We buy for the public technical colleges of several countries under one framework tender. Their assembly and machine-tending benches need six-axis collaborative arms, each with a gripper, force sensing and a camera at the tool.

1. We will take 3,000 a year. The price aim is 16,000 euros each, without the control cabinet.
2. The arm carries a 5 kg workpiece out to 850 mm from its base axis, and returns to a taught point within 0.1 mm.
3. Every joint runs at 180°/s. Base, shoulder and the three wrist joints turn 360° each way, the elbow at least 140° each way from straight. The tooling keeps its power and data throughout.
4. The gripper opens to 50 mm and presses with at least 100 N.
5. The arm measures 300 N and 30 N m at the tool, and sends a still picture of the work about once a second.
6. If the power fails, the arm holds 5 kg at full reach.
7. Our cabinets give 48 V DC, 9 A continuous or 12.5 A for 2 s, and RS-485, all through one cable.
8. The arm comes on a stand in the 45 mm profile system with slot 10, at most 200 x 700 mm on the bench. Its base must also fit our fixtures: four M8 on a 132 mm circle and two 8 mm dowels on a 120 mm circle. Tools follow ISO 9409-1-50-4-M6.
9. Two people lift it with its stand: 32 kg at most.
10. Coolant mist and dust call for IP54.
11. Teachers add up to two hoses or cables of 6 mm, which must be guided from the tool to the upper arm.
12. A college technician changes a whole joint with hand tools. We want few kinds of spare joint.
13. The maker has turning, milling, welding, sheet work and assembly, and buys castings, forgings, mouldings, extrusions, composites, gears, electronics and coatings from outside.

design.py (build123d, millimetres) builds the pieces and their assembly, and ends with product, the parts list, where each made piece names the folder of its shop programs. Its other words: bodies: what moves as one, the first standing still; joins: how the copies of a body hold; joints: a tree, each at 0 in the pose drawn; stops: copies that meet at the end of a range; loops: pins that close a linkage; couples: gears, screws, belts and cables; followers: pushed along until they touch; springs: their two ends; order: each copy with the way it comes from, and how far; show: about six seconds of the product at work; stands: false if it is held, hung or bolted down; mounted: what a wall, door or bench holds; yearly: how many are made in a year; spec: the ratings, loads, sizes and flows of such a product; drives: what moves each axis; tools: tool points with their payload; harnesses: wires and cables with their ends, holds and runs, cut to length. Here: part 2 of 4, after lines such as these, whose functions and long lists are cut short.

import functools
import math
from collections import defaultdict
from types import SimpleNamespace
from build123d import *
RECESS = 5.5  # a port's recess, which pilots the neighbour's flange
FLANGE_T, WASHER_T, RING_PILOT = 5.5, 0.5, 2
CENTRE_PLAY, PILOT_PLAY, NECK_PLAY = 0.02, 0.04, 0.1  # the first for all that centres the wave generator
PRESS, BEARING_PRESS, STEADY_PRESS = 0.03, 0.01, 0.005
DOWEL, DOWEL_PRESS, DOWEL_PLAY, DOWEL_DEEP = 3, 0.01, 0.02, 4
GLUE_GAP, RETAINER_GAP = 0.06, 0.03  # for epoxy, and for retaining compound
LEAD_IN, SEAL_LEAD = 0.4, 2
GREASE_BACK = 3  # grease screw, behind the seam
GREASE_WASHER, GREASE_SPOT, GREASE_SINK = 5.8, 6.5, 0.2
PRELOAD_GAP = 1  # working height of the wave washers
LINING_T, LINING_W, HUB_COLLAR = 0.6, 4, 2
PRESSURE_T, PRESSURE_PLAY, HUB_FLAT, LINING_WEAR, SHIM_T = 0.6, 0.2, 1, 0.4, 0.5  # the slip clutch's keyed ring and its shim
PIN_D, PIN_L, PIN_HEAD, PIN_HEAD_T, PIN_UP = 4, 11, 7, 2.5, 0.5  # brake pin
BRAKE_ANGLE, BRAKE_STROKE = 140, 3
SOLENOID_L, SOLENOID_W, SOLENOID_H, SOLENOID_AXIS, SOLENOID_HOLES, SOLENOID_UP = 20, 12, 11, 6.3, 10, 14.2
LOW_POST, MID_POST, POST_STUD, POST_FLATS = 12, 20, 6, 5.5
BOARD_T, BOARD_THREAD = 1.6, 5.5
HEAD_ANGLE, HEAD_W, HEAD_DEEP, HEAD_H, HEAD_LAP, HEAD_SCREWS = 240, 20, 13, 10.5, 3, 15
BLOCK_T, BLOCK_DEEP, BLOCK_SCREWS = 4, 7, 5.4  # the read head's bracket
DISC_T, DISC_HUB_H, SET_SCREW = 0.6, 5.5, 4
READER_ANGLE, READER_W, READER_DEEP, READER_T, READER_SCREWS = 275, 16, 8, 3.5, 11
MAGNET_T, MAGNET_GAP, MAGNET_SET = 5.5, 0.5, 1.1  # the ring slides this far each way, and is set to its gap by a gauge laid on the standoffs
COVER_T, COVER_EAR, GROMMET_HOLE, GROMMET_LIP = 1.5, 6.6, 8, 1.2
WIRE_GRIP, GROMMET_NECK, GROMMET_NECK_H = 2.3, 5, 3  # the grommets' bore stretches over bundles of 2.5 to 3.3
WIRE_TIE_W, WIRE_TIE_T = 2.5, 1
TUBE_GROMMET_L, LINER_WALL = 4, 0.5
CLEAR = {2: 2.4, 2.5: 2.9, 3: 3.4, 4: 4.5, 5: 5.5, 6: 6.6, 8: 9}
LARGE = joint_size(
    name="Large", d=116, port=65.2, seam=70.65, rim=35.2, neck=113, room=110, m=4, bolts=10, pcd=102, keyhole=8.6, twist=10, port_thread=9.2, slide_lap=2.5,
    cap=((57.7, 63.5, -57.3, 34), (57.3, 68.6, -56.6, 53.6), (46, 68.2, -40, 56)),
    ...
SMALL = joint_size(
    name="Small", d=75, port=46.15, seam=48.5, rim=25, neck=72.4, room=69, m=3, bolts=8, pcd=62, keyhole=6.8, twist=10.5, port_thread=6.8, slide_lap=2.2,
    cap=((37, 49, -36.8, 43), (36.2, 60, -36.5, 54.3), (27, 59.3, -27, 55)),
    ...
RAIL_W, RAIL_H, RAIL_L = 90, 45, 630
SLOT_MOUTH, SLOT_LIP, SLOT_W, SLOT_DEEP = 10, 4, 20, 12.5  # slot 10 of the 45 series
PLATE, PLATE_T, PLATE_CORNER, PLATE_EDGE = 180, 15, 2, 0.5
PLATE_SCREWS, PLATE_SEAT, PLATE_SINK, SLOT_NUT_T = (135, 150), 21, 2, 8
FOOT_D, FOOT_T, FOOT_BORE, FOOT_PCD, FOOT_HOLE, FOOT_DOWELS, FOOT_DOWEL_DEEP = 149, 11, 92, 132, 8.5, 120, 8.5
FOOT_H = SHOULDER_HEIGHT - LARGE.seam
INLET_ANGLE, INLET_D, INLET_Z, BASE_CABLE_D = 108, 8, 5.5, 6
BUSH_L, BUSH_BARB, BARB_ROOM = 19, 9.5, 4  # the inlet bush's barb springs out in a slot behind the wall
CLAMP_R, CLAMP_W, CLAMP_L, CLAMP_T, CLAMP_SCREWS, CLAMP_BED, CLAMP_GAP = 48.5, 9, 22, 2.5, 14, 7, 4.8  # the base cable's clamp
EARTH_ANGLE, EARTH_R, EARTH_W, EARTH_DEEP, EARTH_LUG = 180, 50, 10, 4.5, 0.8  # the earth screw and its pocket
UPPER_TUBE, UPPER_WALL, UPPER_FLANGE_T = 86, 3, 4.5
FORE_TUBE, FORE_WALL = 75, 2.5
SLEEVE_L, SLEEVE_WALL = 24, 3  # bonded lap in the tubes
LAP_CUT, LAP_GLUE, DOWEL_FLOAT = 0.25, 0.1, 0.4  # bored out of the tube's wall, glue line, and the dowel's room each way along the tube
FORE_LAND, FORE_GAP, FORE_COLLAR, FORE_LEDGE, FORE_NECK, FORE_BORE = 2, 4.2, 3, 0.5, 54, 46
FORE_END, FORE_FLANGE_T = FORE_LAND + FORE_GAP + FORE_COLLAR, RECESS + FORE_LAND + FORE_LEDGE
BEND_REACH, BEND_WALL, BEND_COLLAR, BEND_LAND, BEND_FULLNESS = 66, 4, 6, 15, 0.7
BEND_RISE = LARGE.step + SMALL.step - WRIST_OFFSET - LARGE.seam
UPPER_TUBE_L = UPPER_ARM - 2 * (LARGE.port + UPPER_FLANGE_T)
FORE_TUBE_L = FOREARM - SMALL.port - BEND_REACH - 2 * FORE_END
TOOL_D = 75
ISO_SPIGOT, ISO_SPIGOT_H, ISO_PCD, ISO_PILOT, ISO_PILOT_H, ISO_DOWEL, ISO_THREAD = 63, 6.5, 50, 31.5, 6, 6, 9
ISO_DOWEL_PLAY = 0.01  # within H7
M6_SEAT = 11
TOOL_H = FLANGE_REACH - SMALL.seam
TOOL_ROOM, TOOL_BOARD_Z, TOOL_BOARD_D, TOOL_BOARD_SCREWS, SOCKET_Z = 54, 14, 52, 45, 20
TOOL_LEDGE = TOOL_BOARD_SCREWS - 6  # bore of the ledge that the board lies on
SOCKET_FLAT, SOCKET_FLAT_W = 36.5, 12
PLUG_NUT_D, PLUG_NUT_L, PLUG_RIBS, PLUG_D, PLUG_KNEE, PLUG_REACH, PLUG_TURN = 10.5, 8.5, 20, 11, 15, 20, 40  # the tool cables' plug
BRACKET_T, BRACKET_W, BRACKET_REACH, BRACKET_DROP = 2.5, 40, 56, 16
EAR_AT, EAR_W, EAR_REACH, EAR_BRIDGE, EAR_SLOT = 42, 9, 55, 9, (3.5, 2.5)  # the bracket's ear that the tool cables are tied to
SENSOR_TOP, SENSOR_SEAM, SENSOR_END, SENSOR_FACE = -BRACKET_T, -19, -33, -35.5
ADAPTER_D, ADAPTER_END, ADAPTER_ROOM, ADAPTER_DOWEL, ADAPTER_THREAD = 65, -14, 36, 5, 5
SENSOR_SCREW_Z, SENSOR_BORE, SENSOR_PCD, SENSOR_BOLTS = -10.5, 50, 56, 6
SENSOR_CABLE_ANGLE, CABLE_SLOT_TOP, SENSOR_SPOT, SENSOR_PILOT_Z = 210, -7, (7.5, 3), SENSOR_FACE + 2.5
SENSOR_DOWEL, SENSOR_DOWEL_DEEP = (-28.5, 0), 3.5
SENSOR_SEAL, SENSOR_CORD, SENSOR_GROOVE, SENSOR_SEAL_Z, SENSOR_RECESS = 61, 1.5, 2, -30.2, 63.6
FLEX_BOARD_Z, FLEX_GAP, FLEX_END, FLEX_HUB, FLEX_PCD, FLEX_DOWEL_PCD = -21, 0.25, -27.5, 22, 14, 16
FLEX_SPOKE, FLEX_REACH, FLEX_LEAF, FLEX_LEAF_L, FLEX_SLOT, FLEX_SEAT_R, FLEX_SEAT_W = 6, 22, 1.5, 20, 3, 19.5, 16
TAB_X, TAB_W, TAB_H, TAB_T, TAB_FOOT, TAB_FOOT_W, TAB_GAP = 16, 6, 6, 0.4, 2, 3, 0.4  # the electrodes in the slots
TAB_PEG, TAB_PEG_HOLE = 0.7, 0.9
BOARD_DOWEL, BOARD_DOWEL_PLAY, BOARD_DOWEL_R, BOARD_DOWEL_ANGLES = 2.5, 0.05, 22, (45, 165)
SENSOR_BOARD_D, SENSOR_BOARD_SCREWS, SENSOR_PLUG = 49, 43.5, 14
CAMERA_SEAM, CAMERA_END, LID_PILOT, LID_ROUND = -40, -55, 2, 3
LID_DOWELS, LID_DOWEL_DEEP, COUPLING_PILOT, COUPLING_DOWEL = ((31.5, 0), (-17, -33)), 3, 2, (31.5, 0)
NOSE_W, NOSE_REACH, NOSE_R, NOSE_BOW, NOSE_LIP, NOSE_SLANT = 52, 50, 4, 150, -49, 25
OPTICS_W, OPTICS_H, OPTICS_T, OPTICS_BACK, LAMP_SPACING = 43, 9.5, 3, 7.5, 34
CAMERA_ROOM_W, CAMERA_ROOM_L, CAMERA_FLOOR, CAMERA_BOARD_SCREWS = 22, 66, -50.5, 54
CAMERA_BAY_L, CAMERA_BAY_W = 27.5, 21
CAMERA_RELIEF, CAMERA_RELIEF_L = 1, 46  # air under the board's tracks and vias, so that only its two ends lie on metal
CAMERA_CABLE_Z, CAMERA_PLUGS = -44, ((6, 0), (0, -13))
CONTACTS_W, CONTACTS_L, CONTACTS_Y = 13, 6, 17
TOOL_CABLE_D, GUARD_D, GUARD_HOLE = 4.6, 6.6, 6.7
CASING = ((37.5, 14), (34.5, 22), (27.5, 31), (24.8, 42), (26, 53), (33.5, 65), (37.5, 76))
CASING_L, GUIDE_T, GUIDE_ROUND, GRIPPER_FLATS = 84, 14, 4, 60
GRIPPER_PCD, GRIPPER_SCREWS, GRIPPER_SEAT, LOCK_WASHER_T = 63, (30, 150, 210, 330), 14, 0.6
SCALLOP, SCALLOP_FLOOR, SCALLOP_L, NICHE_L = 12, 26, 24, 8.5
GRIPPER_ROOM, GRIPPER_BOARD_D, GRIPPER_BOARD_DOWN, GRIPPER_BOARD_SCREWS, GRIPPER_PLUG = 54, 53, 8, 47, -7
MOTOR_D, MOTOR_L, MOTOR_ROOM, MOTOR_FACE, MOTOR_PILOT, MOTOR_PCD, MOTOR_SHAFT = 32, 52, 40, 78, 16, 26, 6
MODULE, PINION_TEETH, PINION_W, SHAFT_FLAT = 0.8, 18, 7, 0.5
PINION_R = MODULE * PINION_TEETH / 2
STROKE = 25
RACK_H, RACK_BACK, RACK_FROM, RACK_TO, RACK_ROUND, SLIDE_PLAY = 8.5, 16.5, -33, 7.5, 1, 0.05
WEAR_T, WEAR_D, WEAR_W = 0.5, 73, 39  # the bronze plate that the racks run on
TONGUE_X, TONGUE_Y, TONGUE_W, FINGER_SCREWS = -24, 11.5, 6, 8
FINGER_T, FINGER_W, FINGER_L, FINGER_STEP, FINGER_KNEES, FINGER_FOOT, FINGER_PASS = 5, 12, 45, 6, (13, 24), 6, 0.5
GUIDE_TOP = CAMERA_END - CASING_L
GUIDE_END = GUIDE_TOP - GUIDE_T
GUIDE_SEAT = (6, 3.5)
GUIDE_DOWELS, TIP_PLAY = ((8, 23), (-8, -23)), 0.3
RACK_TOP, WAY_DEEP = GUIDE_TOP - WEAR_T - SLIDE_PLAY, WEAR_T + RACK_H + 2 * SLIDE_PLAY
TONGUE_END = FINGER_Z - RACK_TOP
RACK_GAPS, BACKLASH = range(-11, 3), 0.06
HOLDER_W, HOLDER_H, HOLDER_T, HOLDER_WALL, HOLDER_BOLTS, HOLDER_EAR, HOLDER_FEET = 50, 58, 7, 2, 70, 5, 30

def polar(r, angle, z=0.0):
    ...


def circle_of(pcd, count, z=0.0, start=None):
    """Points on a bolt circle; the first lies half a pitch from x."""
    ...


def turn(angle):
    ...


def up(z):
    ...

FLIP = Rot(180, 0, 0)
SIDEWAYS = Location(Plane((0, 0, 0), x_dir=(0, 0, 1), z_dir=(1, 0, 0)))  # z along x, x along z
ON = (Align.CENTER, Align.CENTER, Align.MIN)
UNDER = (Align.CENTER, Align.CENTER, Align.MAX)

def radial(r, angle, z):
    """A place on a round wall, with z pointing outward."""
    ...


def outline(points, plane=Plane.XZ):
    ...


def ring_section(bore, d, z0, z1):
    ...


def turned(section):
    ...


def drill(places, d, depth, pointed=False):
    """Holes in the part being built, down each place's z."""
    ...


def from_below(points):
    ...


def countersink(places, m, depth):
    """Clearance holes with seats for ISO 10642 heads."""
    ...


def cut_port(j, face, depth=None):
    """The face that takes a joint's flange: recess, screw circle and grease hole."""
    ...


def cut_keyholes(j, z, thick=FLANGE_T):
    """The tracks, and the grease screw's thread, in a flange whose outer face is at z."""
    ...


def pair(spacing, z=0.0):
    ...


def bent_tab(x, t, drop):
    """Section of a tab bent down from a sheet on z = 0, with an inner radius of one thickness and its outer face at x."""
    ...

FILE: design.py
def make_brake_lining(j):
    return turned(ring_section(j.wheel_bore + 0.3, j.wheel_bore + 2 * LINING_W, 0, LINING_T))


def make_preload_washer(j):
    return turned(ring_section(j.bearing_d - 3.4, j.bearing_d - 0.4, 0, PRELOAD_GAP))  # the room of its waves


def make_brake_washer(j):
    return turned(ring_section(j.wheel_bore + 0.4, j.wheel_bore + 2 * LINING_W, 0, PRELOAD_GAP))  # the room of its waves


def make_brake_shim(j):
    return turned(ring_section(j.wheel_bore + 0.1, j.shim_d, 0, SHIM_T))


def make_circlip(j):
    """DIN 471."""
    inner, across = j.clip_groove / 2, j.clip_gap / 2 + 2
    with BuildPart() as clip:
        with BuildSketch():
            with Locations((0, 0.2 * j.clip_b)):
                Circle(inner + 0.8 * j.clip_b)
            with Locations((-across, -0.6 * inner), (across, -0.6 * inner)):
                Rectangle(4, inner + j.clip_lug, align=(Align.CENTER, Align.MAX))
            Circle(inner + j.clip_lug, mode=Mode.INTERSECT)
            Circle(inner, mode=Mode.SUBTRACT)
            Rectangle(j.clip_gap, inner + 2 * j.clip_lug, align=(Align.CENTER, Align.MAX), mode=Mode.SUBTRACT)
            down = math.sqrt((inner + j.clip_lug - 2) ** 2 - across**2)
            with Locations((-across, -down), (across, -down)):
                Circle(1, mode=Mode.SUBTRACT)
        extrude(amount=j.clip_t)
    return clip.part


def disc_screw(j):
    return radial(j.tail_r + SET_SCREW + 0.5, 0, -DISC_HUB_H / 2)


def make_code_disc(j):
    """On a hub with a set screw, so that it comes off for a change of the board."""
    hub = disc_screw(j).position.X
    with BuildPart() as disc:
        revolve(outline([(j.tail_r, -DISC_HUB_H), (hub, -DISC_HUB_H), (hub, 0), (j.disc_d / 2, 0), (j.disc_d / 2, DISC_T), (j.tail_r, DISC_T)]), Axis.Z)
        drill([disc_screw(j)], 3, SET_SCREW + 1)
    return disc.part


def magnet_screw(j):
    return radial(j.magnet_d / 2, 0, -MAGNET_T / 2)


def make_magnet_ring(j):
    with BuildPart() as ring:
        revolve(outline(ring_section(j.tube - 1 + PILOT_PLAY, j.magnet_d, -MAGNET_T, 0)), Axis.Z)
        drill([magnet_screw(j)], 3, j.magnet_d / 2)
    return ring.part


def make_tube_grommet(j):
    return turned(ring_section(WIRE_GRIP, 1.04 * j.tube_bore, 0, TUBE_GROMMET_L))


def make_tube_liner(j):
    """Keeps the twisting wires off the aluminium."""
    return turned(ring_section(j.tube_bore - 2 * LINER_WALL, j.tube_bore + PRESS, j.hub_end + TUBE_GROMMET_L, j.tube_top))


GROMMET_TOP = COVER_T + GROMMET_LIP + GROMMET_NECK_H


def make_plate_grommet():
    """Its neck grips the wires, and a tie is drawn tight round it."""
    hole, lip, neck, bore, top = GROMMET_HOLE / 2 + 0.15, GROMMET_HOLE / 2 + 1, GROMMET_NECK / 2, WIRE_GRIP / 2, COVER_T + GROMMET_LIP
    return turned([(neck, -GROMMET_LIP), (lip, -GROMMET_LIP, 0.5), (lip, 0), (hole, 0), (hole, COVER_T), (lip, COVER_T), (lip, top, 0.5), (neck, top), (neck, GROMMET_TOP), (bore, GROMMET_TOP), (bore, top)])


def make_wire_tie():
    with BuildPart() as tie:
        revolve(outline(ring_section(GROMMET_NECK - 0.2, GROMMET_NECK + 2 * WIRE_TIE_T, 0, WIRE_TIE_W)), Axis.Z)
        with Locations((GROMMET_NECK / 2 + WIRE_TIE_T / 2, 0, 0)):
            Box(4, 4.5, 3.5, align=(Align.MIN, Align.CENTER, Align.MIN))
    return tie.part


def make_read_head():
    with BuildPart() as head:
        with Locations((BLOCK_DEEP / 2, 0, 0)):
            Box(HEAD_DEEP, HEAD_W, HEAD_H, align=(Align.MAX, Align.CENTER, Align.MIN))
        with Locations((BLOCK_DEEP / 2 - HEAD_DEEP, 0, HEAD_H / 2)):
            Box(2 * HEAD_LAP + 2, HEAD_W, 1.8, mode=Mode.SUBTRACT)
        drill(pair(HEAD_SCREWS, HEAD_H), 2.7, HEAD_H)
    return head.part


def make_output_reader():
    with BuildPart() as reader:
        Box(READER_DEEP, READER_W, READER_T, align=UNDER)
        drill(pair(READER_SCREWS), 2, READER_T)
    return reader.part


def make_solenoid():
    """Frame and coil; the plunger runs along z, and the base faces -x."""
    with BuildPart() as frame:
        with Locations((-SOLENOID_AXIS, 0, 0)):
            Box(SOLENOID_H, SOLENOID_W, SOLENOID_L, align=(Align.MIN, Align.CENTER, Align.MIN))
        with Locations((1.5 - SOLENOID_AXIS, 0, 1)):
            Box(SOLENOID_H, SOLENOID_W, SOLENOID_L - 2, align=(Align.MIN, Align.CENTER, Align.MIN), mode=Mode.SUBTRACT)
        Cylinder(4.3, SOLENOID_L, align=ON)
        drill([up(SOLENOID_L - 1)], 4.1, 10 + BRAKE_STROKE)
        drill([up(SOLENOID_L)], 1.6, SOLENOID_L)
        drill([radial(SOLENOID_AXIS, 180, (SOLENOID_L + side * SOLENOID_HOLES) / 2) for side in (-1, 1)], 2, 1.5)
    return frame.part


def make_solenoid_plunger():
    """Drawn switched on; its upper end is the button that frees the brake by hand."""
    tip, core = PIN_UP + PIN_HEAD_T - SOLENOID_UP, SOLENOID_L - 11 - BRAKE_STROKE
    return turned([(0, tip), (0.75, tip), (0.75, core), (2, core), (2, core + 10), (0.75, core + 10), (0.75, SOLENOID_L + 2), (0, SOLENOID_L + 2)])


def make_standoff(length):
    with BuildPart() as post:
        with BuildSketch():
            RegularPolygon(POST_FLATS / 2, 6, major_radius=False, rotation=30)
        extrude(amount=length)
        Cylinder(1.5, POST_STUD, align=UNDER)
        drill([up(length)], 3, 7)
    return post.part


SOCKET_HEAD = {2: (3.8, 1.5), 2.5: (4.5, 2), 3: (5.5, 2.5), 4: (7, 3), 5: (8.5, 4), 6: (10, 5), 8: (13, 6)}  # head, key
HEXAGON = {3: (5.5, 2, 2.4), 4: (7, 2.8, 3.2), 5: (8, 3.5, 4.7)}  # flats, head, nut


def make_screw(standard, m, length):
    head, key = SOCKET_HEAD[m]
    shank = [(0, -length), (m / 2, -length, 0.12 * m)]
    with BuildPart() as screw:
        if standard == "ISO4017":
            revolve(outline([*shank, (m / 2, -WASHER_T), (m, -WASHER_T), (m, 0), (0, 0)]), Axis.Z)  # with its captive washer
            with BuildSketch():
                RegularPolygon(HEXAGON[m][0] / 2, 6, major_radius=False)
            extrude(amount=HEXAGON[m][1])
        else:
            top, crown = {"ISO4762": (m, [(m / 2, 0), (head / 2, 0), (head / 2, m, 0.1 * m)]),
                          "ISO7380": (0.55 * m, [(m / 2, 0), (0.95 * m, 0), (0.95 * m, 0.1 * m), (0.75 * m, 0.36 * m), (0.42 * m, 0.55 * m)]),
                          "ISO4026": (0, [(m / 2, 0)]),
                          "ISO10642": (0, [(m / 2, -0.62 * m), (1.12 * m, 0)])}[standard]
            revolve(outline([*shank, *crown, (0, top)]), Axis.Z)
            with BuildSketch(Plane.XY.offset(top)):
                RegularPolygon(key * {"ISO4762": 1, "ISO4026": 0.6}.get(standard, 0.8) / 2, 6, major_radius=False)
            extrude(amount=-0.4 * m, mode=Mode.SUBTRACT)
    return screw.part


def make_grease_screw():
    """M3 x 6 with a six-lobed socket and a captive sealing washer, whose seat is z = 0."""
    head, top = SOCKET_HEAD[3][0] / 2, WASHER_T + 3
    with BuildPart() as screw:
        revolve(outline([(0, WASHER_T - 6), (1.5, WASHER_T - 6, 0.35), (1.5, 0), (GREASE_WASHER / 2, 0), (GREASE_WASHER / 2, WASHER_T), (head, WASHER_T), (head, top, 0.3), (0, top)]), Axis.Z)
        with BuildSketch(Plane.XY.offset(top)):
            Circle(1.4)
            with PolarLocations(1.55, 6):
                Circle(0.55, mode=Mode.SUBTRACT)
        extrude(amount=-1.3, mode=Mode.SUBTRACT)
    return screw.part


def make_lock_washer():
    """DIN 6797 A, for M5."""
    with BuildPart() as washer:
        with BuildSketch():
            Circle(5)
            Circle(2.65, mode=Mode.SUBTRACT)
            with PolarLocations(5, 10):
                Rectangle(2.2, 1.2, mode=Mode.SUBTRACT)
        extrude(amount=LOCK_WASHER_T)
    return washer.part


def make_lock_nut():
    """ISO 7040, M5."""
    with BuildPart() as nut:
        add(make_nut(5))
        revolve(outline([(2.5, HEXAGON[5][2]), (3.75, HEXAGON[5][2]), (3.75, 6.2, 0.55), (2.5, 6.2)]), Axis.Z)
    return nut.part


def make_nut(m):
    with BuildPart() as nut:
        with BuildSketch():
            RegularPolygon(HEXAGON[m][0] / 2, 6, major_radius=False)
            Circle(m / 2, mode=Mode.SUBTRACT)
        extrude(amount=HEXAGON[m][2])
    return nut.part


def make_dowel(d, length):
    return turned([(0, 0), (d / 2, 0, 0.5), (d / 2, length, 0.5), (0, length)])


# ---------------------------------------------------------------- stand, foot and links


def rail_profile():
    mouth, wide = SLOT_MOUTH / 2, SLOT_W / 2
    half = [(mouth, 1), (mouth, -SLOT_LIP), (wide, -SLOT_LIP), (wide, -SLOT_LIP - 4), (mouth + 0.5, -SLOT_DEEP)]
    slot = outline(half + [(-x, y) for x, y in half[::-1]], Plane.XY)
    with BuildSketch() as profile:
        RectangleRounded(RAIL_W, RAIL_H, 2)
        for side in (-1, 1):
            centre = Pos(side * RAIL_W / 4, 0)
            with Locations(*[centre * turn(a) * Pos(0, RAIL_H / 2) for a in (0, 180, -90 * side)]):
                add(slot, mode=Mode.SUBTRACT)
            with Locations(centre):
                Circle(6, mode=Mode.SUBTRACT)
            with Locations(*[Pos(side * (RAIL_W / 2 - 6), 0) * p for p in pair(RAIL_H - 12)]):
                RectangleRounded(7, 7, 1, mode=Mode.SUBTRACT)
        RectangleRounded(19, RAIL_H - 6, 2, mode=Mode.SUBTRACT)
    return profile.sketch


def make_rail():
    with BuildPart() as rail:
        extrude(rail_profile(), RAIL_L)
    return rail.part


def make_slot_nut():
    with BuildPart() as nut:
        extrude(outline([(-9.5, 0), (-9.5, -3.5), (-5, -SLOT_NUT_T), (5, -SLOT_NUT_T), (9.5, -3.5), (9.5, 0)]), 10, both=True)
        drill([up(0)], 8, SLOT_NUT_T)
    return nut.part


PLATE_HOLES = [(x * PLATE_SCREWS[0] / 2, y * PLATE_SCREWS[1] / 2, PLATE_T) for x in (-1, 1) for y in (-1, 1)]
PLATE_SEATS = [(x, y, z - PLATE_SINK) for x, y, z in PLATE_HOLES]


def make_adapter_plate():
    with BuildPart() as plate:
        with BuildSketch():
            RectangleRounded(PLATE, PLATE, PLATE_CORNER)
        extrude(amount=PLATE_T)
        drill(PLATE_HOLES, PLATE_SEAT, PLATE_SINK)
        levels = plate.edges().filter_by(Plane.XY).group_by(Axis.Z)
        chamfer(levels[0] + levels[-1], PLATE_EDGE)
        countersink(PLATE_SEATS, 8, PLATE_T)
        drill(circle_of(FOOT_PCD, 4, PLATE_T), 8, PLATE_T)
        drill(circle_of(FOOT_DOWELS, 2, PLATE_T, 0), 8 - DOWEL_PRESS, PLATE_T)
    return plate.part


def foot_section():
    return [(FOOT_BORE / 2, 0, LEAD_IN), (FOOT_D / 2, 0, LEAD_IN), (FOOT_D / 2, FOOT_T, 0.8), (LARGE.r, FOOT_T), (LARGE.r, FOOT_H),
            (LARGE.neck / 2, FOOT_H), (LARGE.neck / 2, FOOT_H - RECESS), (FOOT_BORE / 2, FOOT_H - RECESS, LEAD_IN)]


EARTH = turn(EARTH_ANGLE) * Pos(EARTH_R, 0, FOOT_H - RECESS - EARTH_DEEP)


def earth_pocket():
    with BuildSketch() as pocket:
        with Locations((-EARTH_W / 2, 0)):
            SlotCenterToCenter(EARTH_W, EARTH_W)
    return pocket.sketch


CLAMP = turn(INLET_ANGLE) * Pos(CLAMP_R, 0, INLET_Z + CLAMP_GAP / 2)
BARB_SEAT = FOOT_D / 2 - BUSH_L - CLAMP_R


def clamp_pocket():
    with BuildSketch() as pocket:
        with Locations((BARB_SEAT, 0)):
            RectangleRounded(2 * CLAMP_W, CLAMP_L + 1, 3.2, align=(Align.MAX, Align.CENTER))
    return pocket.sketch


def cable_bed():
    with BuildSketch() as bed:
        with Locations((BARB_SEAT, 0)):
            RectangleRounded(2 * CLAMP_W, CLAMP_BED, 2.2, align=(Align.MAX, Align.CENTER))
    return bed.sketch


def make_cable_clamp():
    """Screwed down on the pocket's floor, it squeezes the jacket by a fifth in its bed, and the jacket swells at both its edges."""
    with BuildPart() as clamp:
        with BuildSketch():
            RectangleRounded(CLAMP_W, CLAMP_L, 3)
        extrude(amount=CLAMP_T)
        drill(pair(CLAMP_SCREWS, CLAMP_T), CLEAR[3], CLAMP_T)
    return clamp.part


def make_foot():
    with BuildPart() as foot:
        revolve(outline(foot_section()), Axis.Z)
        cut_port(LARGE, up(FOOT_H))
        drill(circle_of(FOOT_PCD, 4, FOOT_T), FOOT_HOLE, FOOT_T)
        drill(from_below(circle_of(FOOT_DOWELS, 2)), 8 + DOWEL_PLAY, FOOT_DOWEL_DEEP)
        drill([radial(FOOT_D / 2, INLET_ANGLE, INLET_Z)], INLET_D, BUSH_L + 1)
        extrude(CLAMP * clamp_pocket(), FOOT_T, mode=Mode.SUBTRACT)
        extrude(CLAMP * cable_bed(), -CLAMP_GAP, mode=Mode.SUBTRACT)
        with BuildSketch(Plane(CLAMP * Pos(BARB_SEAT - BARB_ROOM / 2, 0))):
            SlotCenterToCenter(BUSH_BARB, BARB_ROOM, rotation=90)
        extrude(amount=-FOOT_T, mode=Mode.SUBTRACT)
        drill([CLAMP * p for p in pair(CLAMP_SCREWS)], 3, FOOT_T)
        extrude(EARTH * earth_pocket(), EARTH_DEEP, mode=Mode.SUBTRACT)
        drill([EARTH], 4, FOOT_T)
    return foot.part


def lap_dowel(d, start):
    """A flush dowel in the middle of each bonded lap clocks the link's two ends to each other"""
    return radial(d / 2, 180, start + SLEEVE_L / 2)


def tube_dowels(d, length):
    return [lap_dowel(d, start) for start in (0, length - SLEEVE_L)]


def link_tube_section(d, wall, length):
    """Both ends are faced and bored for their sleeves."""
    bore, deep = d / 2 - wall, SLEEVE_L + 1
    lap = bore + LAP_CUT
    return [(lap, 0, 0.3), (d / 2, 0), (d / 2, length), (lap, length, 0.3), (lap, length - deep), (bore, length - deep - 1), (bore, deep + 1), (lap, deep)]


def dowel_slot():
    with BuildSketch() as slot:
        SlotCenterToCenter(2 * DOWEL_FLOAT, DOWEL + 2 * DOWEL_PLAY)
    return slot.sketch


def link_tube(d, wall, length):
    with BuildPart() as tube:
        revolve(outline(link_tube_section(d, wall, length)), Axis.Z)
        for place in tube_dowels(d, length):
            extrude(place * dowel_slot(), -wall - 1, mode=Mode.SUBTRACT)
    return tube.part


def make_upper_arm_tube():
    return link_tube(UPPER_TUBE, UPPER_WALL, UPPER_TUBE_L)


def tube_flange_section():
    """z = 0 is the seam with the housing."""
    sleeve, pilot, top = UPPER_TUBE / 2 - UPPER_WALL + LAP_CUT - LAP_GLUE, (LARGE.neck - NECK_PLAY) / 2, UPPER_FLANGE_T + SLEEVE_L
    bore = UPPER_TUBE / 2 - UPPER_WALL - SLEEVE_WALL
    return [(bore, -RECESS, LEAD_IN), (pilot, -RECESS, LEAD_IN), (pilot, 0.1), (LARGE.r, 0.1), (LARGE.r, UPPER_FLANGE_T, LEAD_IN), (sleeve, UPPER_FLANGE_T), (sleeve, top, 0.8), (bore, top, LEAD_IN)]


def make_tube_flange():
    with BuildPart() as flange:
        revolve(outline(tube_flange_section()), Axis.Z)
        drill(circle_of(LARGE.pcd, LARGE.bolts, UPPER_FLANGE_T), CLEAR[4], UPPER_FLANGE_T + RECESS)
        drill([radial(LARGE.neck / 2, 0, -GREASE_BACK)], 3, 6)
        drill([lap_dowel(UPPER_TUBE, UPPER_FLANGE_T)], DOWEL - DOWEL_PRESS, UPPER_WALL + SLEEVE_WALL + 1)
    return flange.part


def make_forearm_tube():
    return link_tube(FORE_TUBE, FORE_WALL, FORE_TUBE_L)


def forearm_ring_section():
    """z = 0 is the seam. The groove takes the screw heads and a spanner, and a grooved ring shuts it."""
    r, pilot, back, collar = FORE_TUBE / 2, (SMALL.neck - NECK_PLAY) / 2, FORE_LAND + FORE_LEDGE, FORE_LAND + FORE_GAP
    sleeve, bore = r - FORE_WALL + LAP_CUT - LAP_GLUE, r - FORE_WALL - SLEEVE_WALL
    return [(FORE_BORE / 2, -RECESS, LEAD_IN), (pilot, -RECESS, LEAD_IN), (pilot, 0.1), (r, 0.1, 0.3), (r, FORE_LAND), (pilot, FORE_LAND), (pilot, back),
            (FORE_NECK / 2, back), (FORE_NECK / 2, collar - FORE_LEDGE), (pilot, collar - FORE_LEDGE), (pilot, collar), (r, collar), (r, FORE_END, 0.3),
            (sleeve, FORE_END), (sleeve, FORE_END + SLEEVE_L, 0.8), (bore, FORE_END + SLEEVE_L, LEAD_IN), (bore, FORE_END + 2), (FORE_BORE / 2, FORE_END + 2, LEAD_IN)]


def make_forearm_ring():
    with BuildPart() as ring:
        revolve(outline(forearm_ring_section()), Axis.Z)
        cut_keyholes(SMALL, -RECESS, FORE_FLANGE_T)
        drill([lap_dowel(FORE_TUBE, FORE_END)], DOWEL - DOWEL_PRESS, FORE_WALL + SLEEVE_WALL + 1)
    return ring.part


def knuckle(wall):
    """The sweep from the elbow's large circle round to the forearm's small one, tangent to both."""
    top, end, big, small, pull = BEND_RISE - BEND_COLLAR, BEND_REACH - BEND_COLLAR, LARGE.r - wall, SMALL.r - wall, BEND_FULLNESS
    faces = []
    for a, b in ((1, 1), (1, -1), (-1, 1), (-1, -1)):
        rows = [[(big * c, big * s, top), (big * c, big * s, top - pull * (top - small * c)), (end - pull * (end - big * c), small * s, small * c), (end, small * s, small * c)]
                for c, s in ((a, 0), (a, b), (0, b))]
        faces.append(Face.make_bezier_surface(rows, [[w] * 4 for w in (1, math.sqrt(0.5), 1)]))
    edges = ShapeList(edge for face in faces for edge in face.edges())
    return Solid(Shell([*faces, Face(Wire(edges.group_by(Axis.Z)[-1])), Face(Wire(edges.group_by(Axis.X)[-1]))])).fix()


def bend_skin(stock=0.0):
    with BuildPart() as skin:
        add(knuckle(0))
        extrude(skin.faces().filter_by(Plane.XY)[0], BEND_COLLAR + stock, dir=(0, 0, 1))
        extrude(skin.faces().filter_by(Plane.YZ)[0], BEND_COLLAR + stock, dir=(1, 0, 0))
    return skin.part


def bend_room(prints):
    """The cored inside, with a land behind each screw circle; it runs out of both ends by prints."""
    with BuildPart() as room:
        add(knuckle(BEND_WALL))
        split(bisect_by=Plane.XY.offset(BEND_RISE - BEND_LAND), keep=Keep.BOTTOM)
        split(bisect_by=Plane.YZ.offset(BEND_REACH - BEND_LAND), keep=Keep.BOTTOM)
        with Locations(up(BEND_RISE + prints)):
            Cylinder(FOOT_BORE / 2 - 2, BEND_LAND + prints + 1, align=UNDER)
        with Locations(Pos(BEND_REACH + prints, 0, 0) * SIDEWAYS):
            Cylinder(FORE_NECK / 2 - 1, BEND_LAND + prints + 1, align=UNDER)
    return room.part


def make_elbow_bend():
    with BuildPart() as bend:
        add(bend_skin())
        add(bend_room(1), mode=Mode.SUBTRACT)
        cut_port(LARGE, up(BEND_RISE) * turn(180))
        cut_port(SMALL, Pos(BEND_REACH, 0, 0) * SIDEWAYS * turn(180))
    return bend.part


def make_inlet_bush():
    """The foot's hole squeezes its wall by a fifth, which seals it on the cable's jacket. It is pushed in before the cable."""
    bore, neck, end = BASE_CABLE_D / 2, INLET_D / 2 + 0.25, -BUSH_L - 2
    return turned([(bore, end), (neck - 0.5, end), (BUSH_BARB / 2, -BUSH_L), (neck, -BUSH_L), (neck, 0), (5.3, 0), (5.3, 6), (3.8, 22), (bore, 22)])


# ---------------------------------------------------------------- tool flange, sensor, camera and gripper

ISO_DOWEL_AT = (0, ISO_PCD / 2)
SOCKET = radial(SOCKET_FLAT, 90, SOCKET_Z)


def tool_flange_section():
    r = TOOL_D / 2
    return [(0, ISO_PILOT_H), (ISO_PILOT / 2, ISO_PILOT_H), (ISO_PILOT / 2, 0, LEAD_IN), (ISO_SPIGOT / 2, 0, 0.8), (ISO_SPIGOT / 2, ISO_SPIGOT_H), (r, ISO_SPIGOT_H, 1), (r, TOOL_H),
            (SMALL.neck / 2, TOOL_H), (SMALL.neck / 2, TOOL_H - RECESS), (TOOL_ROOM / 2, TOOL_H - RECESS, LEAD_IN), (TOOL_ROOM / 2, TOOL_BOARD_Z),
            (TOOL_LEDGE / 2, TOOL_BOARD_Z), (TOOL_LEDGE / 2, TOOL_BOARD_Z - 3), (0, TOOL_BOARD_Z - 3)]


def make_tool_flange():
    with BuildPart() as flange:
        revolve(outline(tool_flange_section()), Axis.Z)
        cut_port(SMALL, up(TOOL_H) * turn(90))
        drill(from_below(circle_of(ISO_PCD, 4)), 6, ISO_THREAD)
        drill(from_below([ISO_DOWEL_AT]), ISO_DOWEL + ISO_DOWEL_PLAY, 6)
        drill(circle_of(TOOL_BOARD_SCREWS, 2, TOOL_BOARD_Z, 0), 2.5, BOARD_THREAD)
        with Locations(SOCKET):
            Box(SOCKET_FLAT_W, TOOL_D, TOOL_D, align=ON, mode=Mode.SUBTRACT)
        drill([SOCKET], 8, (TOOL_D - TOOL_ROOM) / 2)  # M8 x 0.5
    return flange.part


def round_board(d, screws, count=2, start=0):
    with BuildPart() as board:
        Cylinder(d / 2, BOARD_T, align=ON)
        drill(circle_of(screws, count, BOARD_T, start), 2.7, BOARD_T)
    return board.part


def make_tool_board():
    return round_board(TOOL_BOARD_D, TOOL_BOARD_SCREWS)


def make_tool_socket():
    with BuildPart() as socket:
        revolve(outline([(0, -6), (4, -6), (4, 0), (5, 0), (5, 1.5), (4, 1.5), (4, 8), (0, 8)]), Axis.Z)
        drill([*circle_of(4.2, 7, 8), (0, 0, 8)], 0.8, 4)
    return socket.part


PLUG_OUTLET = radial(PLUG_REACH, 0, PLUG_KNEE)


def make_tool_plug():
    """A knurled coupling nut, and an angled body that is moulded round both tool cables."""
    r = PLUG_NUT_D / 2
    with BuildPart() as plug:
        revolve(outline([(4, 0), (r, 0), (r, PLUG_NUT_L, 0.6), (0, PLUG_NUT_L), (0, PLUG_NUT_L - 1.2), (4, PLUG_NUT_L - 1.2)]), Axis.Z)
        with Locations(up(2)):
            with PolarLocations(r, PLUG_RIBS):
                Cylinder(0.4, PLUG_NUT_L, align=ON, mode=Mode.SUBTRACT)
        with Locations(up(PLUG_NUT_L)):
            Cylinder(PLUG_D / 2 + 0.5, PLUG_KNEE + PLUG_D / 2 + 1 - PLUG_NUT_L, align=ON)
        fillet(plug.edges().group_by(Axis.Z)[-1], 2)
        with Locations(PLUG_OUTLET):
            Cylinder(PLUG_D / 2, PLUG_REACH, align=UNDER)
    return plug.part


def bracket_flat():
    """The level part of the chain bracket; x points to the holder."""
    with BuildSketch() as flat:
        Circle(ISO_SPIGOT / 2 + 2)
        Rectangle(BRACKET_REACH - 2 * BRACKET_T, BRACKET_W, align=(Align.MIN, Align.CENTER))
        with Locations((EAR_AT, 0)):
            RectangleRounded(EAR_W, EAR_REACH, 2, align=(Align.CENTER, Align.MAX))
        with Locations((EAR_AT, EAR_BRIDGE - EAR_REACH)):
            RectangleRounded(*EAR_SLOT, 0.8, align=(Align.CENTER, Align.MIN), mode=Mode.SUBTRACT)
        Circle(ISO_PILOT / 2 + 0.25, mode=Mode.SUBTRACT)
        with Locations(*circle_of(ISO_PCD, 4), (0, -ISO_PCD / 2)):
            Circle(CLEAR[6] / 2, mode=Mode.SUBTRACT)
    return flat.sketch


BRACKET_HOLE_DROP = 6.5
BRACKET_HOLES = [p * radial(BRACKET_REACH, 0, -BRACKET_HOLE_DROP) for p in pair(HOLDER_FEET)]


def make_chain_bracket():
    with BuildPart() as bracket:
        extrude(bracket_flat(), BRACKET_T)
        extrude(bent_tab(BRACKET_REACH, BRACKET_T, BRACKET_DROP), BRACKET_W / 2, both=True)
        drill(BRACKET_HOLES, CLEAR[4], BRACKET_T)
    return bracket.part


SENSOR_SCREWS = [a for a in range(30, 360, 60) if a not in (90, SENSOR_CABLE_ANGLE)]
ADAPTER_SEAT = SENSOR_TOP - 3.5

def sensor_adapter_section():
    pilot, edge = (ISO_PILOT - PILOT_PLAY) / 2, (ADAPTER_D - PILOT_PLAY) / 2
    return [(0, ADAPTER_SEAT), (ADAPTER_ROOM / 2, ADAPTER_SEAT), (ADAPTER_ROOM / 2, ADAPTER_END), (edge, ADAPTER_END, LEAD_IN), (edge, SENSOR_TOP), (pilot, SENSOR_TOP), (pilot, 3, LEAD_IN), (0, 3)]


def cable_slot():
    with BuildSketch() as slot:
        with Locations(turn(SENSOR_CABLE_ANGLE) * Pos(ADAPTER_ROOM / 2 - 6, 0)):
            Rectangle(26, 8, align=(Align.MIN, Align.CENTER))
    return slot.sketch


def make_sensor_adapter():
    with BuildPart() as adapter:
        revolve(outline(sensor_adapter_section()), Axis.Z)
        drill(circle_of(ISO_PCD, 4, SENSOR_TOP), CLEAR[6], 20)
        drill(circle_of(ISO_PCD, 4, ADAPTER_SEAT), M6_SEAT, 20)
        drill([(*ISO_DOWEL_AT, SENSOR_TOP)], ISO_DOWEL - DOWEL_PRESS, ADAPTER_DOWEL)
        drill([radial(ADAPTER_D / 2, a, SENSOR_SCREW_Z) for a in SENSOR_SCREWS], 3, ADAPTER_THREAD)
        drill(from_below([(*SENSOR_DOWEL, ADAPTER_END)]), DOWEL + DOWEL_PLAY, SENSOR_DOWEL_DEEP + 1)
        extrude(up(CABLE_SLOT_TOP) * cable_slot(), -10, mode=Mode.SUBTRACT)
    return adapter.part


def sensor_body_section():
    bore = SENSOR_BORE / 2 - 0.75
    return [(bore, SENSOR_SEAM), (TOOL_D / 2, SENSOR_SEAM, 0.3), (TOOL_D / 2, SENSOR_TOP, 0.8), (ADAPTER_D / 2, SENSOR_TOP, LEAD_IN), (ADAPTER_D / 2, ADAPTER_END), (bore, ADAPTER_END)]


def make_sensor_body():
    with BuildPart() as body:
        revolve(outline(sensor_body_section()), Axis.Z)
        screws = [radial(TOOL_D / 2, a, SENSOR_SCREW_Z) for a in SENSOR_SCREWS]
        drill(screws, CLEAR[3], 6)
        drill(screws, *SENSOR_SPOT)
        drill([radial(TOOL_D / 2, SENSOR_CABLE_ANGLE, SENSOR_SCREW_Z)], GUARD_HOLE, 6)
        countersink(circle_of(SENSOR_PCD, SENSOR_BOLTS, ADAPTER_END), 3, 5)
        drill([(*SENSOR_DOWEL, ADAPTER_END)], DOWEL + DOWEL_PLAY, ADAPTER_END - SENSOR_SEAM)
    return body.part


def flexure_section():
    return [(0, FLEX_END), (SENSOR_RECESS / 2, FLEX_END), (SENSOR_RECESS / 2, SENSOR_END + 1.2), (SENSOR_RECESS / 2 + 0.5, SENSOR_END), (TOOL_D / 2, SENSOR_END, 0.8),
            (TOOL_D / 2, SENSOR_SEAM, 0.3), (SENSOR_BORE / 2, SENSOR_SEAM), (SENSOR_BORE / 2, FLEX_BOARD_Z), (0, FLEX_BOARD_Z)]


def flexure_relief():
    """The gap under the board, which lies on three seats."""
    with BuildSketch() as relief:
        Circle(SENSOR_BORE / 2 - 0.1)
        with PolarLocations(FLEX_SEAT_R, 3, 60):
            Rectangle(SENSOR_BORE, FLEX_SEAT_W, align=(Align.MIN, Align.CENTER), mode=Mode.SUBTRACT)
        offset(amount=-2.2)
        offset(amount=2.2)
    return relief.sketch


def flexure_slots():
    """Centre lines: one from the flank of each spoke round to the next, and one behind each leaf."""
    half, end = FLEX_SLOT / 2, (FLEX_LEAF_L - FLEX_SLOT) / 2
    flank = [Vector(FLEX_HUB / 2 + half, FLEX_SPOKE / 2 + half), Vector(FLEX_REACH - half, FLEX_SPOKE / 2 + half), Vector(FLEX_REACH - half, end)]
    window = flank + [Vector(p.X, -p.Y).rotate(Axis.Z, 120) for p in flank[::-1]]
    behind = [Vector(FLEX_REACH + FLEX_LEAF + half, side * end) for side in (-1, 1)]
    return [[p.rotate(Axis.Z, 120 * k) for p in line] for k in range(3) for line in (window, behind)]


BOARD_DOWELS = [polar(BOARD_DOWEL_R, a)[:2] for a in BOARD_DOWEL_ANGLES]


def make_sensor_flexure():
    """Three spokes, each ending on a thin leaf, let the hub move against three electrodes above it and three in the slots.
    300 N move it 0.01 to 0.015, which gives 0.6 fF a newton along the axis; 30 N m tilt it 0.3 degrees, at 280 MPa."""
    with BuildPart() as flexure:
        revolve(outline(flexure_section()), Axis.Z)
        extrude(up(FLEX_BOARD_Z) * flexure_relief(), FLEX_GAP, dir=(0, 0, -1), mode=Mode.SUBTRACT)
        with BuildSketch(Plane.XY.offset(FLEX_END)):
            for line in flexure_slots():
                for a, b in zip(line, line[1:]):
                    SlotCenterPoint((a + b) / 2, b, FLEX_SLOT)
        extrude(amount=SENSOR_SEAM - FLEX_END, mode=Mode.SUBTRACT)
        drill(circle_of(SENSOR_PCD, SENSOR_BOLTS, SENSOR_SEAM), 3, 10)
        drill(circle_of(SENSOR_BOARD_SCREWS, 3, FLEX_BOARD_Z), 2.5, 10)
        drill([(*p, FLEX_BOARD_Z) for p in BOARD_DOWELS], BOARD_DOWEL - DOWEL_PRESS, 10)
        drill(circle_of(FLEX_PCD, 3, FLEX_BOARD_Z), 4, 10)
        drill(from_below(circle_of(FLEX_DOWEL_PCD, 3, FLEX_END, 0)), DOWEL - DOWEL_PRESS, DOWEL_DEEP)
        drill([(*SENSOR_DOWEL, SENSOR_SEAM)], DOWEL - DOWEL_PRESS, SENSOR_DOWEL_DEEP)
    return flexure.part


SEAL_GROOVE = (SENSOR_SEAL_Z - SENSOR_GROOVE / 2, SENSOR_SEAL_Z + SENSOR_GROOVE / 2)


def sensor_plate_section():
    """Repeats the ISO 9409-1-50-4-M6 face. An O-ring seals its rim, which meets the flexure at 1.5 times the rated moment."""
    r, root, (low, high) = ISO_SPIGOT / 2, SENSOR_SEAL / 2, SEAL_GROOVE
    return [(0, SENSOR_PILOT_Z), (ISO_PILOT / 2, SENSOR_PILOT_Z), (ISO_PILOT / 2, SENSOR_FACE, LEAD_IN), (r, SENSOR_FACE, LEAD_IN), (r, low), (root, low), (root, high), (r, high),
            (r, FLEX_END - FLEX_GAP), (FLEX_HUB / 2, FLEX_END - FLEX_GAP), (FLEX_HUB / 2, FLEX_END), (0, FLEX_END)]


def make_sensor_seal():
    with BuildPart() as ring:
        Torus((SENSOR_SEAL + SENSOR_CORD) / 2, SENSOR_CORD / 2)
    return ring.part


def clocking_slot():
    """The pilot centres the camera, so the dowel only clocks it, and has room along the radius"""
    with BuildSketch() as slot:
        with Locations(ISO_DOWEL_AT):
            SlotCenterToCenter(2 * DOWEL_FLOAT, ISO_DOWEL + DOWEL_PLAY, rotation=90)
    return slot.sketch


def make_sensor_plate():
    with BuildPart() as plate:
        revolve(outline(sensor_plate_section()), Axis.Z)
        drill(circle_of(ISO_PCD, 4, FLEX_END), 6, 10)
        extrude(up(SENSOR_FACE) * clocking_slot(), FLEX_END - SENSOR_FACE, mode=Mode.SUBTRACT)
        drill(circle_of(FLEX_DOWEL_PCD, 3, FLEX_END, 0), DOWEL + DOWEL_PLAY, 10)
        countersink(from_below(circle_of(FLEX_PCD, 3, SENSOR_PILOT_Z)), 4, 10)
    return plate.part


TAB_PLACES = [turn(120 * k) * Pos(TAB_X, TAB_GAP - FLEX_SPOKE / 2 - FLEX_SLOT) for k in range(3)]
TAB_PEGS = [Pos(side * (TAB_W - TAB_PEG) / 2, TAB_T / 2) for side in (-1, 1)]


def make_sensor_board():
    """Two dowels place it and pegs place its tabs, which then stand within 0.23 of their 0.4 gap; a feeler checks this from the tool side.
    It is bonded to its three seats, so heat strains it evenly without slip."""
    with BuildPart() as board:
        add(round_board(SENSOR_BOARD_D, SENSOR_BOARD_SCREWS, 3, 60))
        drill([(*p, BOARD_T) for p in BOARD_DOWELS], BOARD_DOWEL + BOARD_DOWEL_PLAY, BOARD_T)
        drill([tab * peg * up(BOARD_T) for tab in TAB_PLACES for peg in TAB_PEGS], TAB_PEG_HOLE, BOARD_T)
    return board.part


def make_electrode_tab():
    """Its foot is soldered under the board on z = 0, and its face looks to -y."""
    with BuildPart() as tab:
        Box(TAB_W, TAB_T, TAB_H, align=(Align.CENTER, Align.MIN, Align.MAX))
        Box(TAB_FOOT_W, TAB_FOOT, TAB_T, align=(Align.CENTER, Align.MIN, Align.MAX))
        with Locations(*TAB_PEGS):
            Box(TAB_PEG, TAB_T, BOARD_T, align=ON)
    return tab.part


def camera_plan():
    """The round body with its blunt nose: two flat flanks that are tangent to the body, and a slightly bowed front."""
    r, centre, across = TOOL_D / 2, Vector(0, NOSE_BOW - NOSE_REACH), NOSE_W / 2 - NOSE_R
    outward = Vector(polar(1, math.degrees(math.asin(across / (NOSE_BOW - NOSE_R))) - 90))
    corner = centre + outward * (NOSE_BOW - NOSE_R)
    normal = Vector(polar(1, math.degrees(math.atan2(corner.Y, corner.X) + math.acos((r - NOSE_R) / corner.length))))
    with BuildSketch() as plan:
        with BuildLine():
            RadiusArc((0, -NOSE_REACH), corner + outward * NOSE_R, -NOSE_BOW)
            RadiusArc(corner + outward * NOSE_R, corner + normal * NOSE_R, -NOSE_R)
            Line(corner + normal * NOSE_R, normal * r)
            RadiusArc(normal * r, (0, r), -r)
            mirror(about=Plane.YZ)
        make_face()
    return plan.sketch


def camera_room(length=CAMERA_ROOM_L):
    with BuildSketch() as room:
        RectangleRounded(CAMERA_ROOM_W, length, 3.5)
        RectangleRounded(TOOL_D / 2 - 6, 14, 3.5, align=(Align.MAX, Align.CENTER))
        RectangleRounded(CAMERA_BAY_L, CAMERA_BAY_W, 3.5, align=(Align.MIN, Align.CENTER))
    return room.sketch


OPTICS = Pos(0, -NOSE_REACH, NOSE_LIP) * Rot(180 - NOSE_SLANT, 0, 0) * Pos(0, -OPTICS_BACK, 0)  # z looks out of the nose's slanted face
CAMERA_SEAT = CAMERA_END + 6.5
OPTICS_WAY = Pos(0, -CAMERA_ROOM_L / 2 - 3, 0)


def make_camera_lid():
    with BuildPart() as lid:
        extrude(up(CAMERA_SEAM) * camera_plan(), SENSOR_FACE - CAMERA_SEAM, dir=(0, 0, 1))
        fillet(lid.edges().group_by(Axis.Z)[-1], LID_ROUND)
        with Locations(up(SENSOR_FACE)):
            Cylinder((ISO_PILOT - PILOT_PLAY) / 2, LID_PILOT, align=ON)
        drill(circle_of(ISO_PCD, 4, SENSOR_FACE), CLEAR[6], 10)
        drill([(*ISO_DOWEL_AT, SENSOR_FACE)], ISO_DOWEL - DOWEL_PRESS, 10)
        drill(from_below((*p, CAMERA_SEAM) for p in LID_DOWELS), DOWEL + DOWEL_PLAY, LID_DOWEL_DEEP)
    return lid.part


def optics_way():
    with BuildSketch() as way:
        with Locations(OPTICS_WAY):
            RectangleRounded(8, 20, 3.5)
    return way.sketch


def contact_window():
    with BuildSketch() as window:
        with Locations((0, CONTACTS_Y)):
            RectangleRounded(CONTACTS_W + 3, CONTACTS_L + 3, 3.5)
    return window.sketch


def make_camera_body():
    """It is the gripper's coupling too: a pilot centres the casing, and a dowel lets it on one way only."""
    with BuildPart() as body:
        extrude(up(CAMERA_END) * camera_plan(), CAMERA_SEAM - CAMERA_END, dir=(0, 0, 1))
        split(bisect_by=Plane(OPTICS), keep=Keep.BOTTOM)
        with Locations(up(CAMERA_END)):
            Cylinder((GRIPPER_ROOM - NECK_PLAY) / 2, COUPLING_PILOT, align=UNDER)
        chamfer(body.edges().group_by(Axis.Z)[0], LEAD_IN)
        extrude(up(CAMERA_FLOOR) * camera_room(), 20, mode=Mode.SUBTRACT)
        extrude(up(CAMERA_FLOOR) * camera_room(CAMERA_RELIEF_L), -CAMERA_RELIEF, mode=Mode.SUBTRACT)
        extrude(up(CAMERA_FLOOR) * optics_way(), 20, mode=Mode.SUBTRACT)
        with BuildSketch(Plane(OPTICS)):
            SlotOverall(OPTICS_W + 0.2, OPTICS_H + 0.2)
        extrude(amount=-OPTICS_T, mode=Mode.SUBTRACT)
        extrude(up(CAMERA_END - COUPLING_PILOT) * contact_window(), 10, mode=Mode.SUBTRACT)
        drill(circle_of(ISO_PCD, 4, CAMERA_SEAM), CLEAR[6], 20)
        drill(circle_of(ISO_PCD, 4, CAMERA_SEAT), M6_SEAT, 20)
        drill(from_below(polar(GRIPPER_PCD / 2, a, CAMERA_END) for a in GRIPPER_SCREWS), 5, 15)
        drill(pair(CAMERA_BOARD_SCREWS, CAMERA_FLOOR), 2.5, 10)
        drill(pair(CAMERA_BOARD_SCREWS, CAMERA_END), CLEAR[3], COUPLING_PILOT)
        drill([radial(TOOL_D / 2, 180, CAMERA_CABLE_Z)], GUARD_HOLE, 7)
        drill([*(Pos(*p, CAMERA_SEAM) for p in LID_DOWELS), Pos(*COUPLING_DOWEL, CAMERA_END) * FLIP], DOWEL - DOWEL_PRESS, DOWEL_DEEP)
    return body.part


def make_camera_board():
    with BuildPart() as board:
        with BuildSketch() as plan:
            RectangleRounded(CAMERA_ROOM_W - 1, CAMERA_ROOM_L - 4, 3.5)
            RectangleRounded(CAMERA_BAY_L - 0.5, CAMERA_BAY_W - 1, 3.5, align=(Align.MIN, Align.CENTER))
            fillet([corner for corner in plan.vertices() if abs(corner.X - (CAMERA_ROOM_W - 1) / 2) < 0.1 and abs(corner.Y) < CAMERA_BAY_W / 2], 1)
        extrude(amount=BOARD_T)
        drill(pair(CAMERA_BOARD_SCREWS, BOARD_T), 2.7, BOARD_T)
    return board.part


def make_camera_module():
    with BuildPart() as module:
        with BuildSketch():
            SlotOverall(OPTICS_W, OPTICS_H)
        extrude(amount=-OPTICS_T)
        with GridLocations(LAMP_SPACING / 2, 0, 3, 1):
            Cone(2.5, 4.2, 1, align=UNDER, mode=Mode.SUBTRACT)
    return module.part


GRIPPER_BOARD_Z = CAMERA_END - GRIPPER_BOARD_DOWN + BOARD_T


def make_gripper_board():
    return round_board(GRIPPER_BOARD_D, GRIPPER_BOARD_SCREWS)


def make_spring_contacts():
    with BuildPart() as block:
        Box(CONTACTS_W, CONTACTS_L, 4, align=UNDER)
        with GridLocations(2.54, 2.54, 5, 2):
            Cylinder(0.5, CAMERA_FLOOR - GRIPPER_BOARD_Z, align=UNDER)
    return block.part


def casing_waist():
    return Edge.make_spline([(r, 0, CAMERA_END - depth) for r, depth in CASING], tangents=[(0, 0, -1), (0, 0, -1)])


def casing_section():
    """The casing before its waist is cut."""
    ledge, floor = CAMERA_END - GRIPPER_BOARD_DOWN, CAMERA_END - MOTOR_FACE
    return [(MOTOR_PILOT / 2, GUIDE_TOP), (TOOL_D / 2, GUIDE_TOP, 0.3), (TOOL_D / 2, CAMERA_END, LEAD_IN), (GRIPPER_ROOM / 2, CAMERA_END, LEAD_IN), (GRIPPER_ROOM / 2, ledge),
            (MOTOR_ROOM / 2, ledge, LEAD_IN), (MOTOR_ROOM / 2, floor), (MOTOR_PILOT / 2, floor)]


GUIDE_SCREWS = [(x, y) for x in (-16, 0, 16) for y in (-23, 23)]
FLAT_HOLES = [Pos(x, 0, 0) * radial(GRIPPER_FLATS / 2, a, GUIDE_TOP + 7) for x in (-9, 9) for a in (90, 270)]
FLAT_L = 32
NICHES = [radial(SCALLOP_FLOOR, a, CAMERA_END - GRIPPER_SEAT) for a in GRIPPER_SCREWS]


def make_gripper_casing():
    waist = casing_waist()
    with BuildPart() as casing:
        revolve(outline(casing_section()), Axis.Z)
        out = Vector(5, 0, 0)
        revolve(Face(Wire([waist, *Wire.make_polygon([waist @ 1, waist @ 1 + out, waist @ 0 + out, waist @ 0], close=False).edges()])), Axis.Z, mode=Mode.SUBTRACT)
        with Locations(*pair(GRIPPER_FLATS + 20, GUIDE_TOP)):
            Box(TOOL_D, 20, FLAT_L, align=ON, mode=Mode.SUBTRACT)
        for niche in NICHES:
            extrude(niche * screw_niche(), 15, mode=Mode.SUBTRACT)
            with BuildSketch(Plane(niche * Pos(-SCALLOP / 2, 0, SCALLOP) * SIDEWAYS)):
                SlotCenterToCenter(SCALLOP, SCALLOP)
            extrude(amount=SCALLOP / 2 - SCALLOP_L, mode=Mode.SUBTRACT)
        drill([polar(GRIPPER_PCD / 2, a, CAMERA_END) for a in GRIPPER_SCREWS], CLEAR[5], GRIPPER_SEAT)
        drill(from_below((x, y, GUIDE_TOP) for x, y in GUIDE_SCREWS), 3, 7)
        countersink(from_below(circle_of(MOTOR_PCD, 4, GUIDE_TOP)), 3, CASING_L - MOTOR_FACE)
        drill(circle_of(GRIPPER_BOARD_SCREWS, 2, CAMERA_END - GRIPPER_BOARD_DOWN, 0), 2.5, BOARD_THREAD)
        drill(FLAT_HOLES, 4, 2.5, pointed=True)
        drill([(*COUPLING_DOWEL, CAMERA_END)], DOWEL + DOWEL_PLAY, DOWEL_DEEP + 1)
        drill(from_below((*p, GUIDE_TOP) for p in GUIDE_DOWELS), DOWEL - DOWEL_PRESS, DOWEL_DEEP)
    return casing.part


def screw_niche():
    with BuildSketch() as niche:
        RectangleRounded(NICHE_L, SCALLOP + 0.2, 2.2, align=(Align.MAX, Align.CENTER))  # flat behind the screw's head
    return niche.sketch


def guide_slots():
    with BuildSketch() as slots:
        with Locations(*[turn(a) * Pos(TONGUE_X + STROKE / 2, -TONGUE_Y) for a in (0, 180)]):
            SlotCenterToCenter(FINGER_SCREWS + STROKE - 0.2, TONGUE_W + 0.2)
    return slots.sketch


def rack_ways():
    """Each rack fills a way of its own, and the lands between them shut the pinion in."""
    with BuildSketch() as ways:
        Rectangle(TOOL_D + 10, 2 * (RACK_BACK + SLIDE_PLAY))
        Rectangle(TOOL_D + 10, 2 * (PINION_R - MODULE - TIP_PLAY), mode=Mode.SUBTRACT)
        Rectangle(2 * (PINION_R + MODULE + TIP_PLAY), 2 * PINION_R)
    return ways.sketch


def wear_plate_plan(play=0.0):
    with BuildSketch() as plan:
        Circle(WEAR_D / 2 + play)
        Rectangle(TOOL_D, WEAR_W + 2 * play, mode=Mode.INTERSECT)
        fillet(plan.vertices(), 4.2)
    return plan.sketch


def make_wear_plate():
    """The grip tips each rack, so that one round end bears on this plate and the other on the hard anodised guide; both are greased."""
    with BuildPart() as plate:
        extrude(wear_plate_plan(), WEAR_T)
        drill([up(WEAR_T)], MOTOR_SHAFT + 2, WEAR_T)
    return plate.part


def make_gripper_guide():
    with BuildPart() as guide:
        with Locations(up(GUIDE_END)):
            Cylinder(TOOL_D / 2, GUIDE_T, align=ON)
            Box(TOOL_D, GRIPPER_FLATS, GUIDE_T, align=ON, mode=Mode.INTERSECT)
        fillet(guide.edges().group_by(Axis.Z)[0], GUIDE_ROUND)
        extrude(up(GUIDE_TOP) * rack_ways(), WAY_DEEP, dir=(0, 0, -1), mode=Mode.SUBTRACT)
        extrude(up(GUIDE_TOP) * wear_plate_plan(NECK_PLAY), WEAR_T, dir=(0, 0, -1), mode=Mode.SUBTRACT)
        drill([(*p, GUIDE_TOP) for p in GUIDE_DOWELS], DOWEL + DOWEL_PLAY, DOWEL_DEEP + 1)
        extrude(up(GUIDE_END) * guide_slots(), GUIDE_T, mode=Mode.SUBTRACT)
        drill([(x, y, GUIDE_TOP) for x, y in GUIDE_SCREWS], CLEAR[3], GUIDE_T)
        drill(from_below((x, y, GUIDE_END) for x, y in GUIDE_SCREWS), *GUIDE_SEAT)
    return guide.part


def rack_blank():
    with BuildSketch() as blank:
        with Locations((RACK_FROM, -RACK_BACK)):
            Rectangle(RACK_TO - RACK_FROM, RACK_BACK - PINION_R + MODULE, align=Align.MIN)
    return blank.sketch


def rack_tongue():
    with BuildSketch() as tongue:
        with Locations((TONGUE_X, -TONGUE_Y)):
            SlotCenterToCenter(FINGER_SCREWS, TONGUE_W)
    return tongue.sketch


def make_rack():
    """The left finger's rack, drawn open; z = 0 is its top."""
    step, lean = math.pi * MODULE, math.tan(math.radians(20))
    half = step / 4 + BACKLASH / 2
    with BuildPart() as rack:
        extrude(rack_blank(), -RACK_H)
        fillet(rack.edges().filter_by(Axis.Y), RACK_ROUND)
        with BuildSketch():
            with Locations(*[(k * step, -PINION_R) for k in RACK_GAPS]):
                tip, root = half + MODULE * lean, half - 1.25 * MODULE * lean
                Polygon((-tip, MODULE), (-root, -1.25 * MODULE), (root, -1.25 * MODULE), (tip, MODULE), align=None)
        extrude(amount=-RACK_H, mode=Mode.SUBTRACT)
        extrude(up(TONGUE_END) * rack_tongue(), -TONGUE_END - RACK_H)
        drill(from_below((x, y, TONGUE_END) for x, y in FINGER_HOLES), 3, 7)
    return rack.part


FINGER_HOLES = [(TONGUE_X + side * FINGER_SCREWS / 2, -TONGUE_Y) for side in (-1, 1)]


def flatted_shaft(play=0.0):
    with BuildSketch(mode=Mode.PRIVATE) as section:
        Circle((MOTOR_SHAFT + play) / 2)
        with Locations(((MOTOR_SHAFT + play) / 2 - SHAFT_FLAT, 0)):
            Rectangle(MOTOR_SHAFT, MOTOR_SHAFT, align=(Align.MIN, Align.CENTER), mode=Mode.SUBTRACT)
    return section.sketch


def make_pinion():
    base, root, tip = PINION_R * math.cos(math.radians(20)), PINION_R - 1.25 * MODULE, PINION_R + MODULE
    involute = lambda r: math.tan(a := math.acos(base / r)) - a
    half = lambda r: math.degrees((math.pi * MODULE / 2 - BACKLASH) / (2 * PINION_R) + involute(PINION_R) - involute(r))
    with BuildPart() as pinion:
        with BuildSketch():
            with BuildLine():
                for k in range(PINION_TEETH):
                    at = 360 * k / PINION_TEETH
                    for side in (-1, 1):
                        Line(polar(root, at + side * half(base)), polar(base, at + side * half(base)))
                        ThreePointArc(*[polar(r, at + side * half(r)) for r in (base, PINION_R + 0.2, tip)])
                    Line(polar(tip, at - half(tip)), polar(tip, at + half(tip)))
                    Line(polar(root, at + half(base)), polar(root, at + 360 / PINION_TEETH - half(base)))
            make_face()
        extrude(amount=PINION_W)
        extrude(flatted_shaft(RETAINER_GAP), PINION_W, mode=Mode.SUBTRACT)
    return pinion.part


def finger_profile():
    """The left finger, drawn open; z = 0 is its seat on the rack. The web at its root leads the grip into the foot."""
    face, root = -STROKE, -STROKE - FINGER_STEP
    with BuildSketch(Plane.XZ) as profile:
        Polygon((face - FINGER_PASS, 0), (root - FINGER_T, 0), (root - FINGER_T, -FINGER_KNEES[0]), (face - FINGER_T, -FINGER_KNEES[1]), (face - FINGER_T, -FINGER_L), (face, -FINGER_L),
                (face, 1 - FINGER_KNEES[1]), (root, 1 - FINGER_KNEES[0]), (root, -FINGER_FOOT), (face - FINGER_PASS, -FINGER_FOOT), align=None)
        fillet(profile.vertices().sort_by_distance((root, -FINGER_FOOT))[0], 2.2)
    return profile.sketch


FINGER_HEEL, FINGER_TOE, FINGER_SIDE = -STROKE - FINGER_STEP - FINGER_T, TONGUE_X + FINGER_SCREWS / 2 + 3.5, -TONGUE_Y - 4
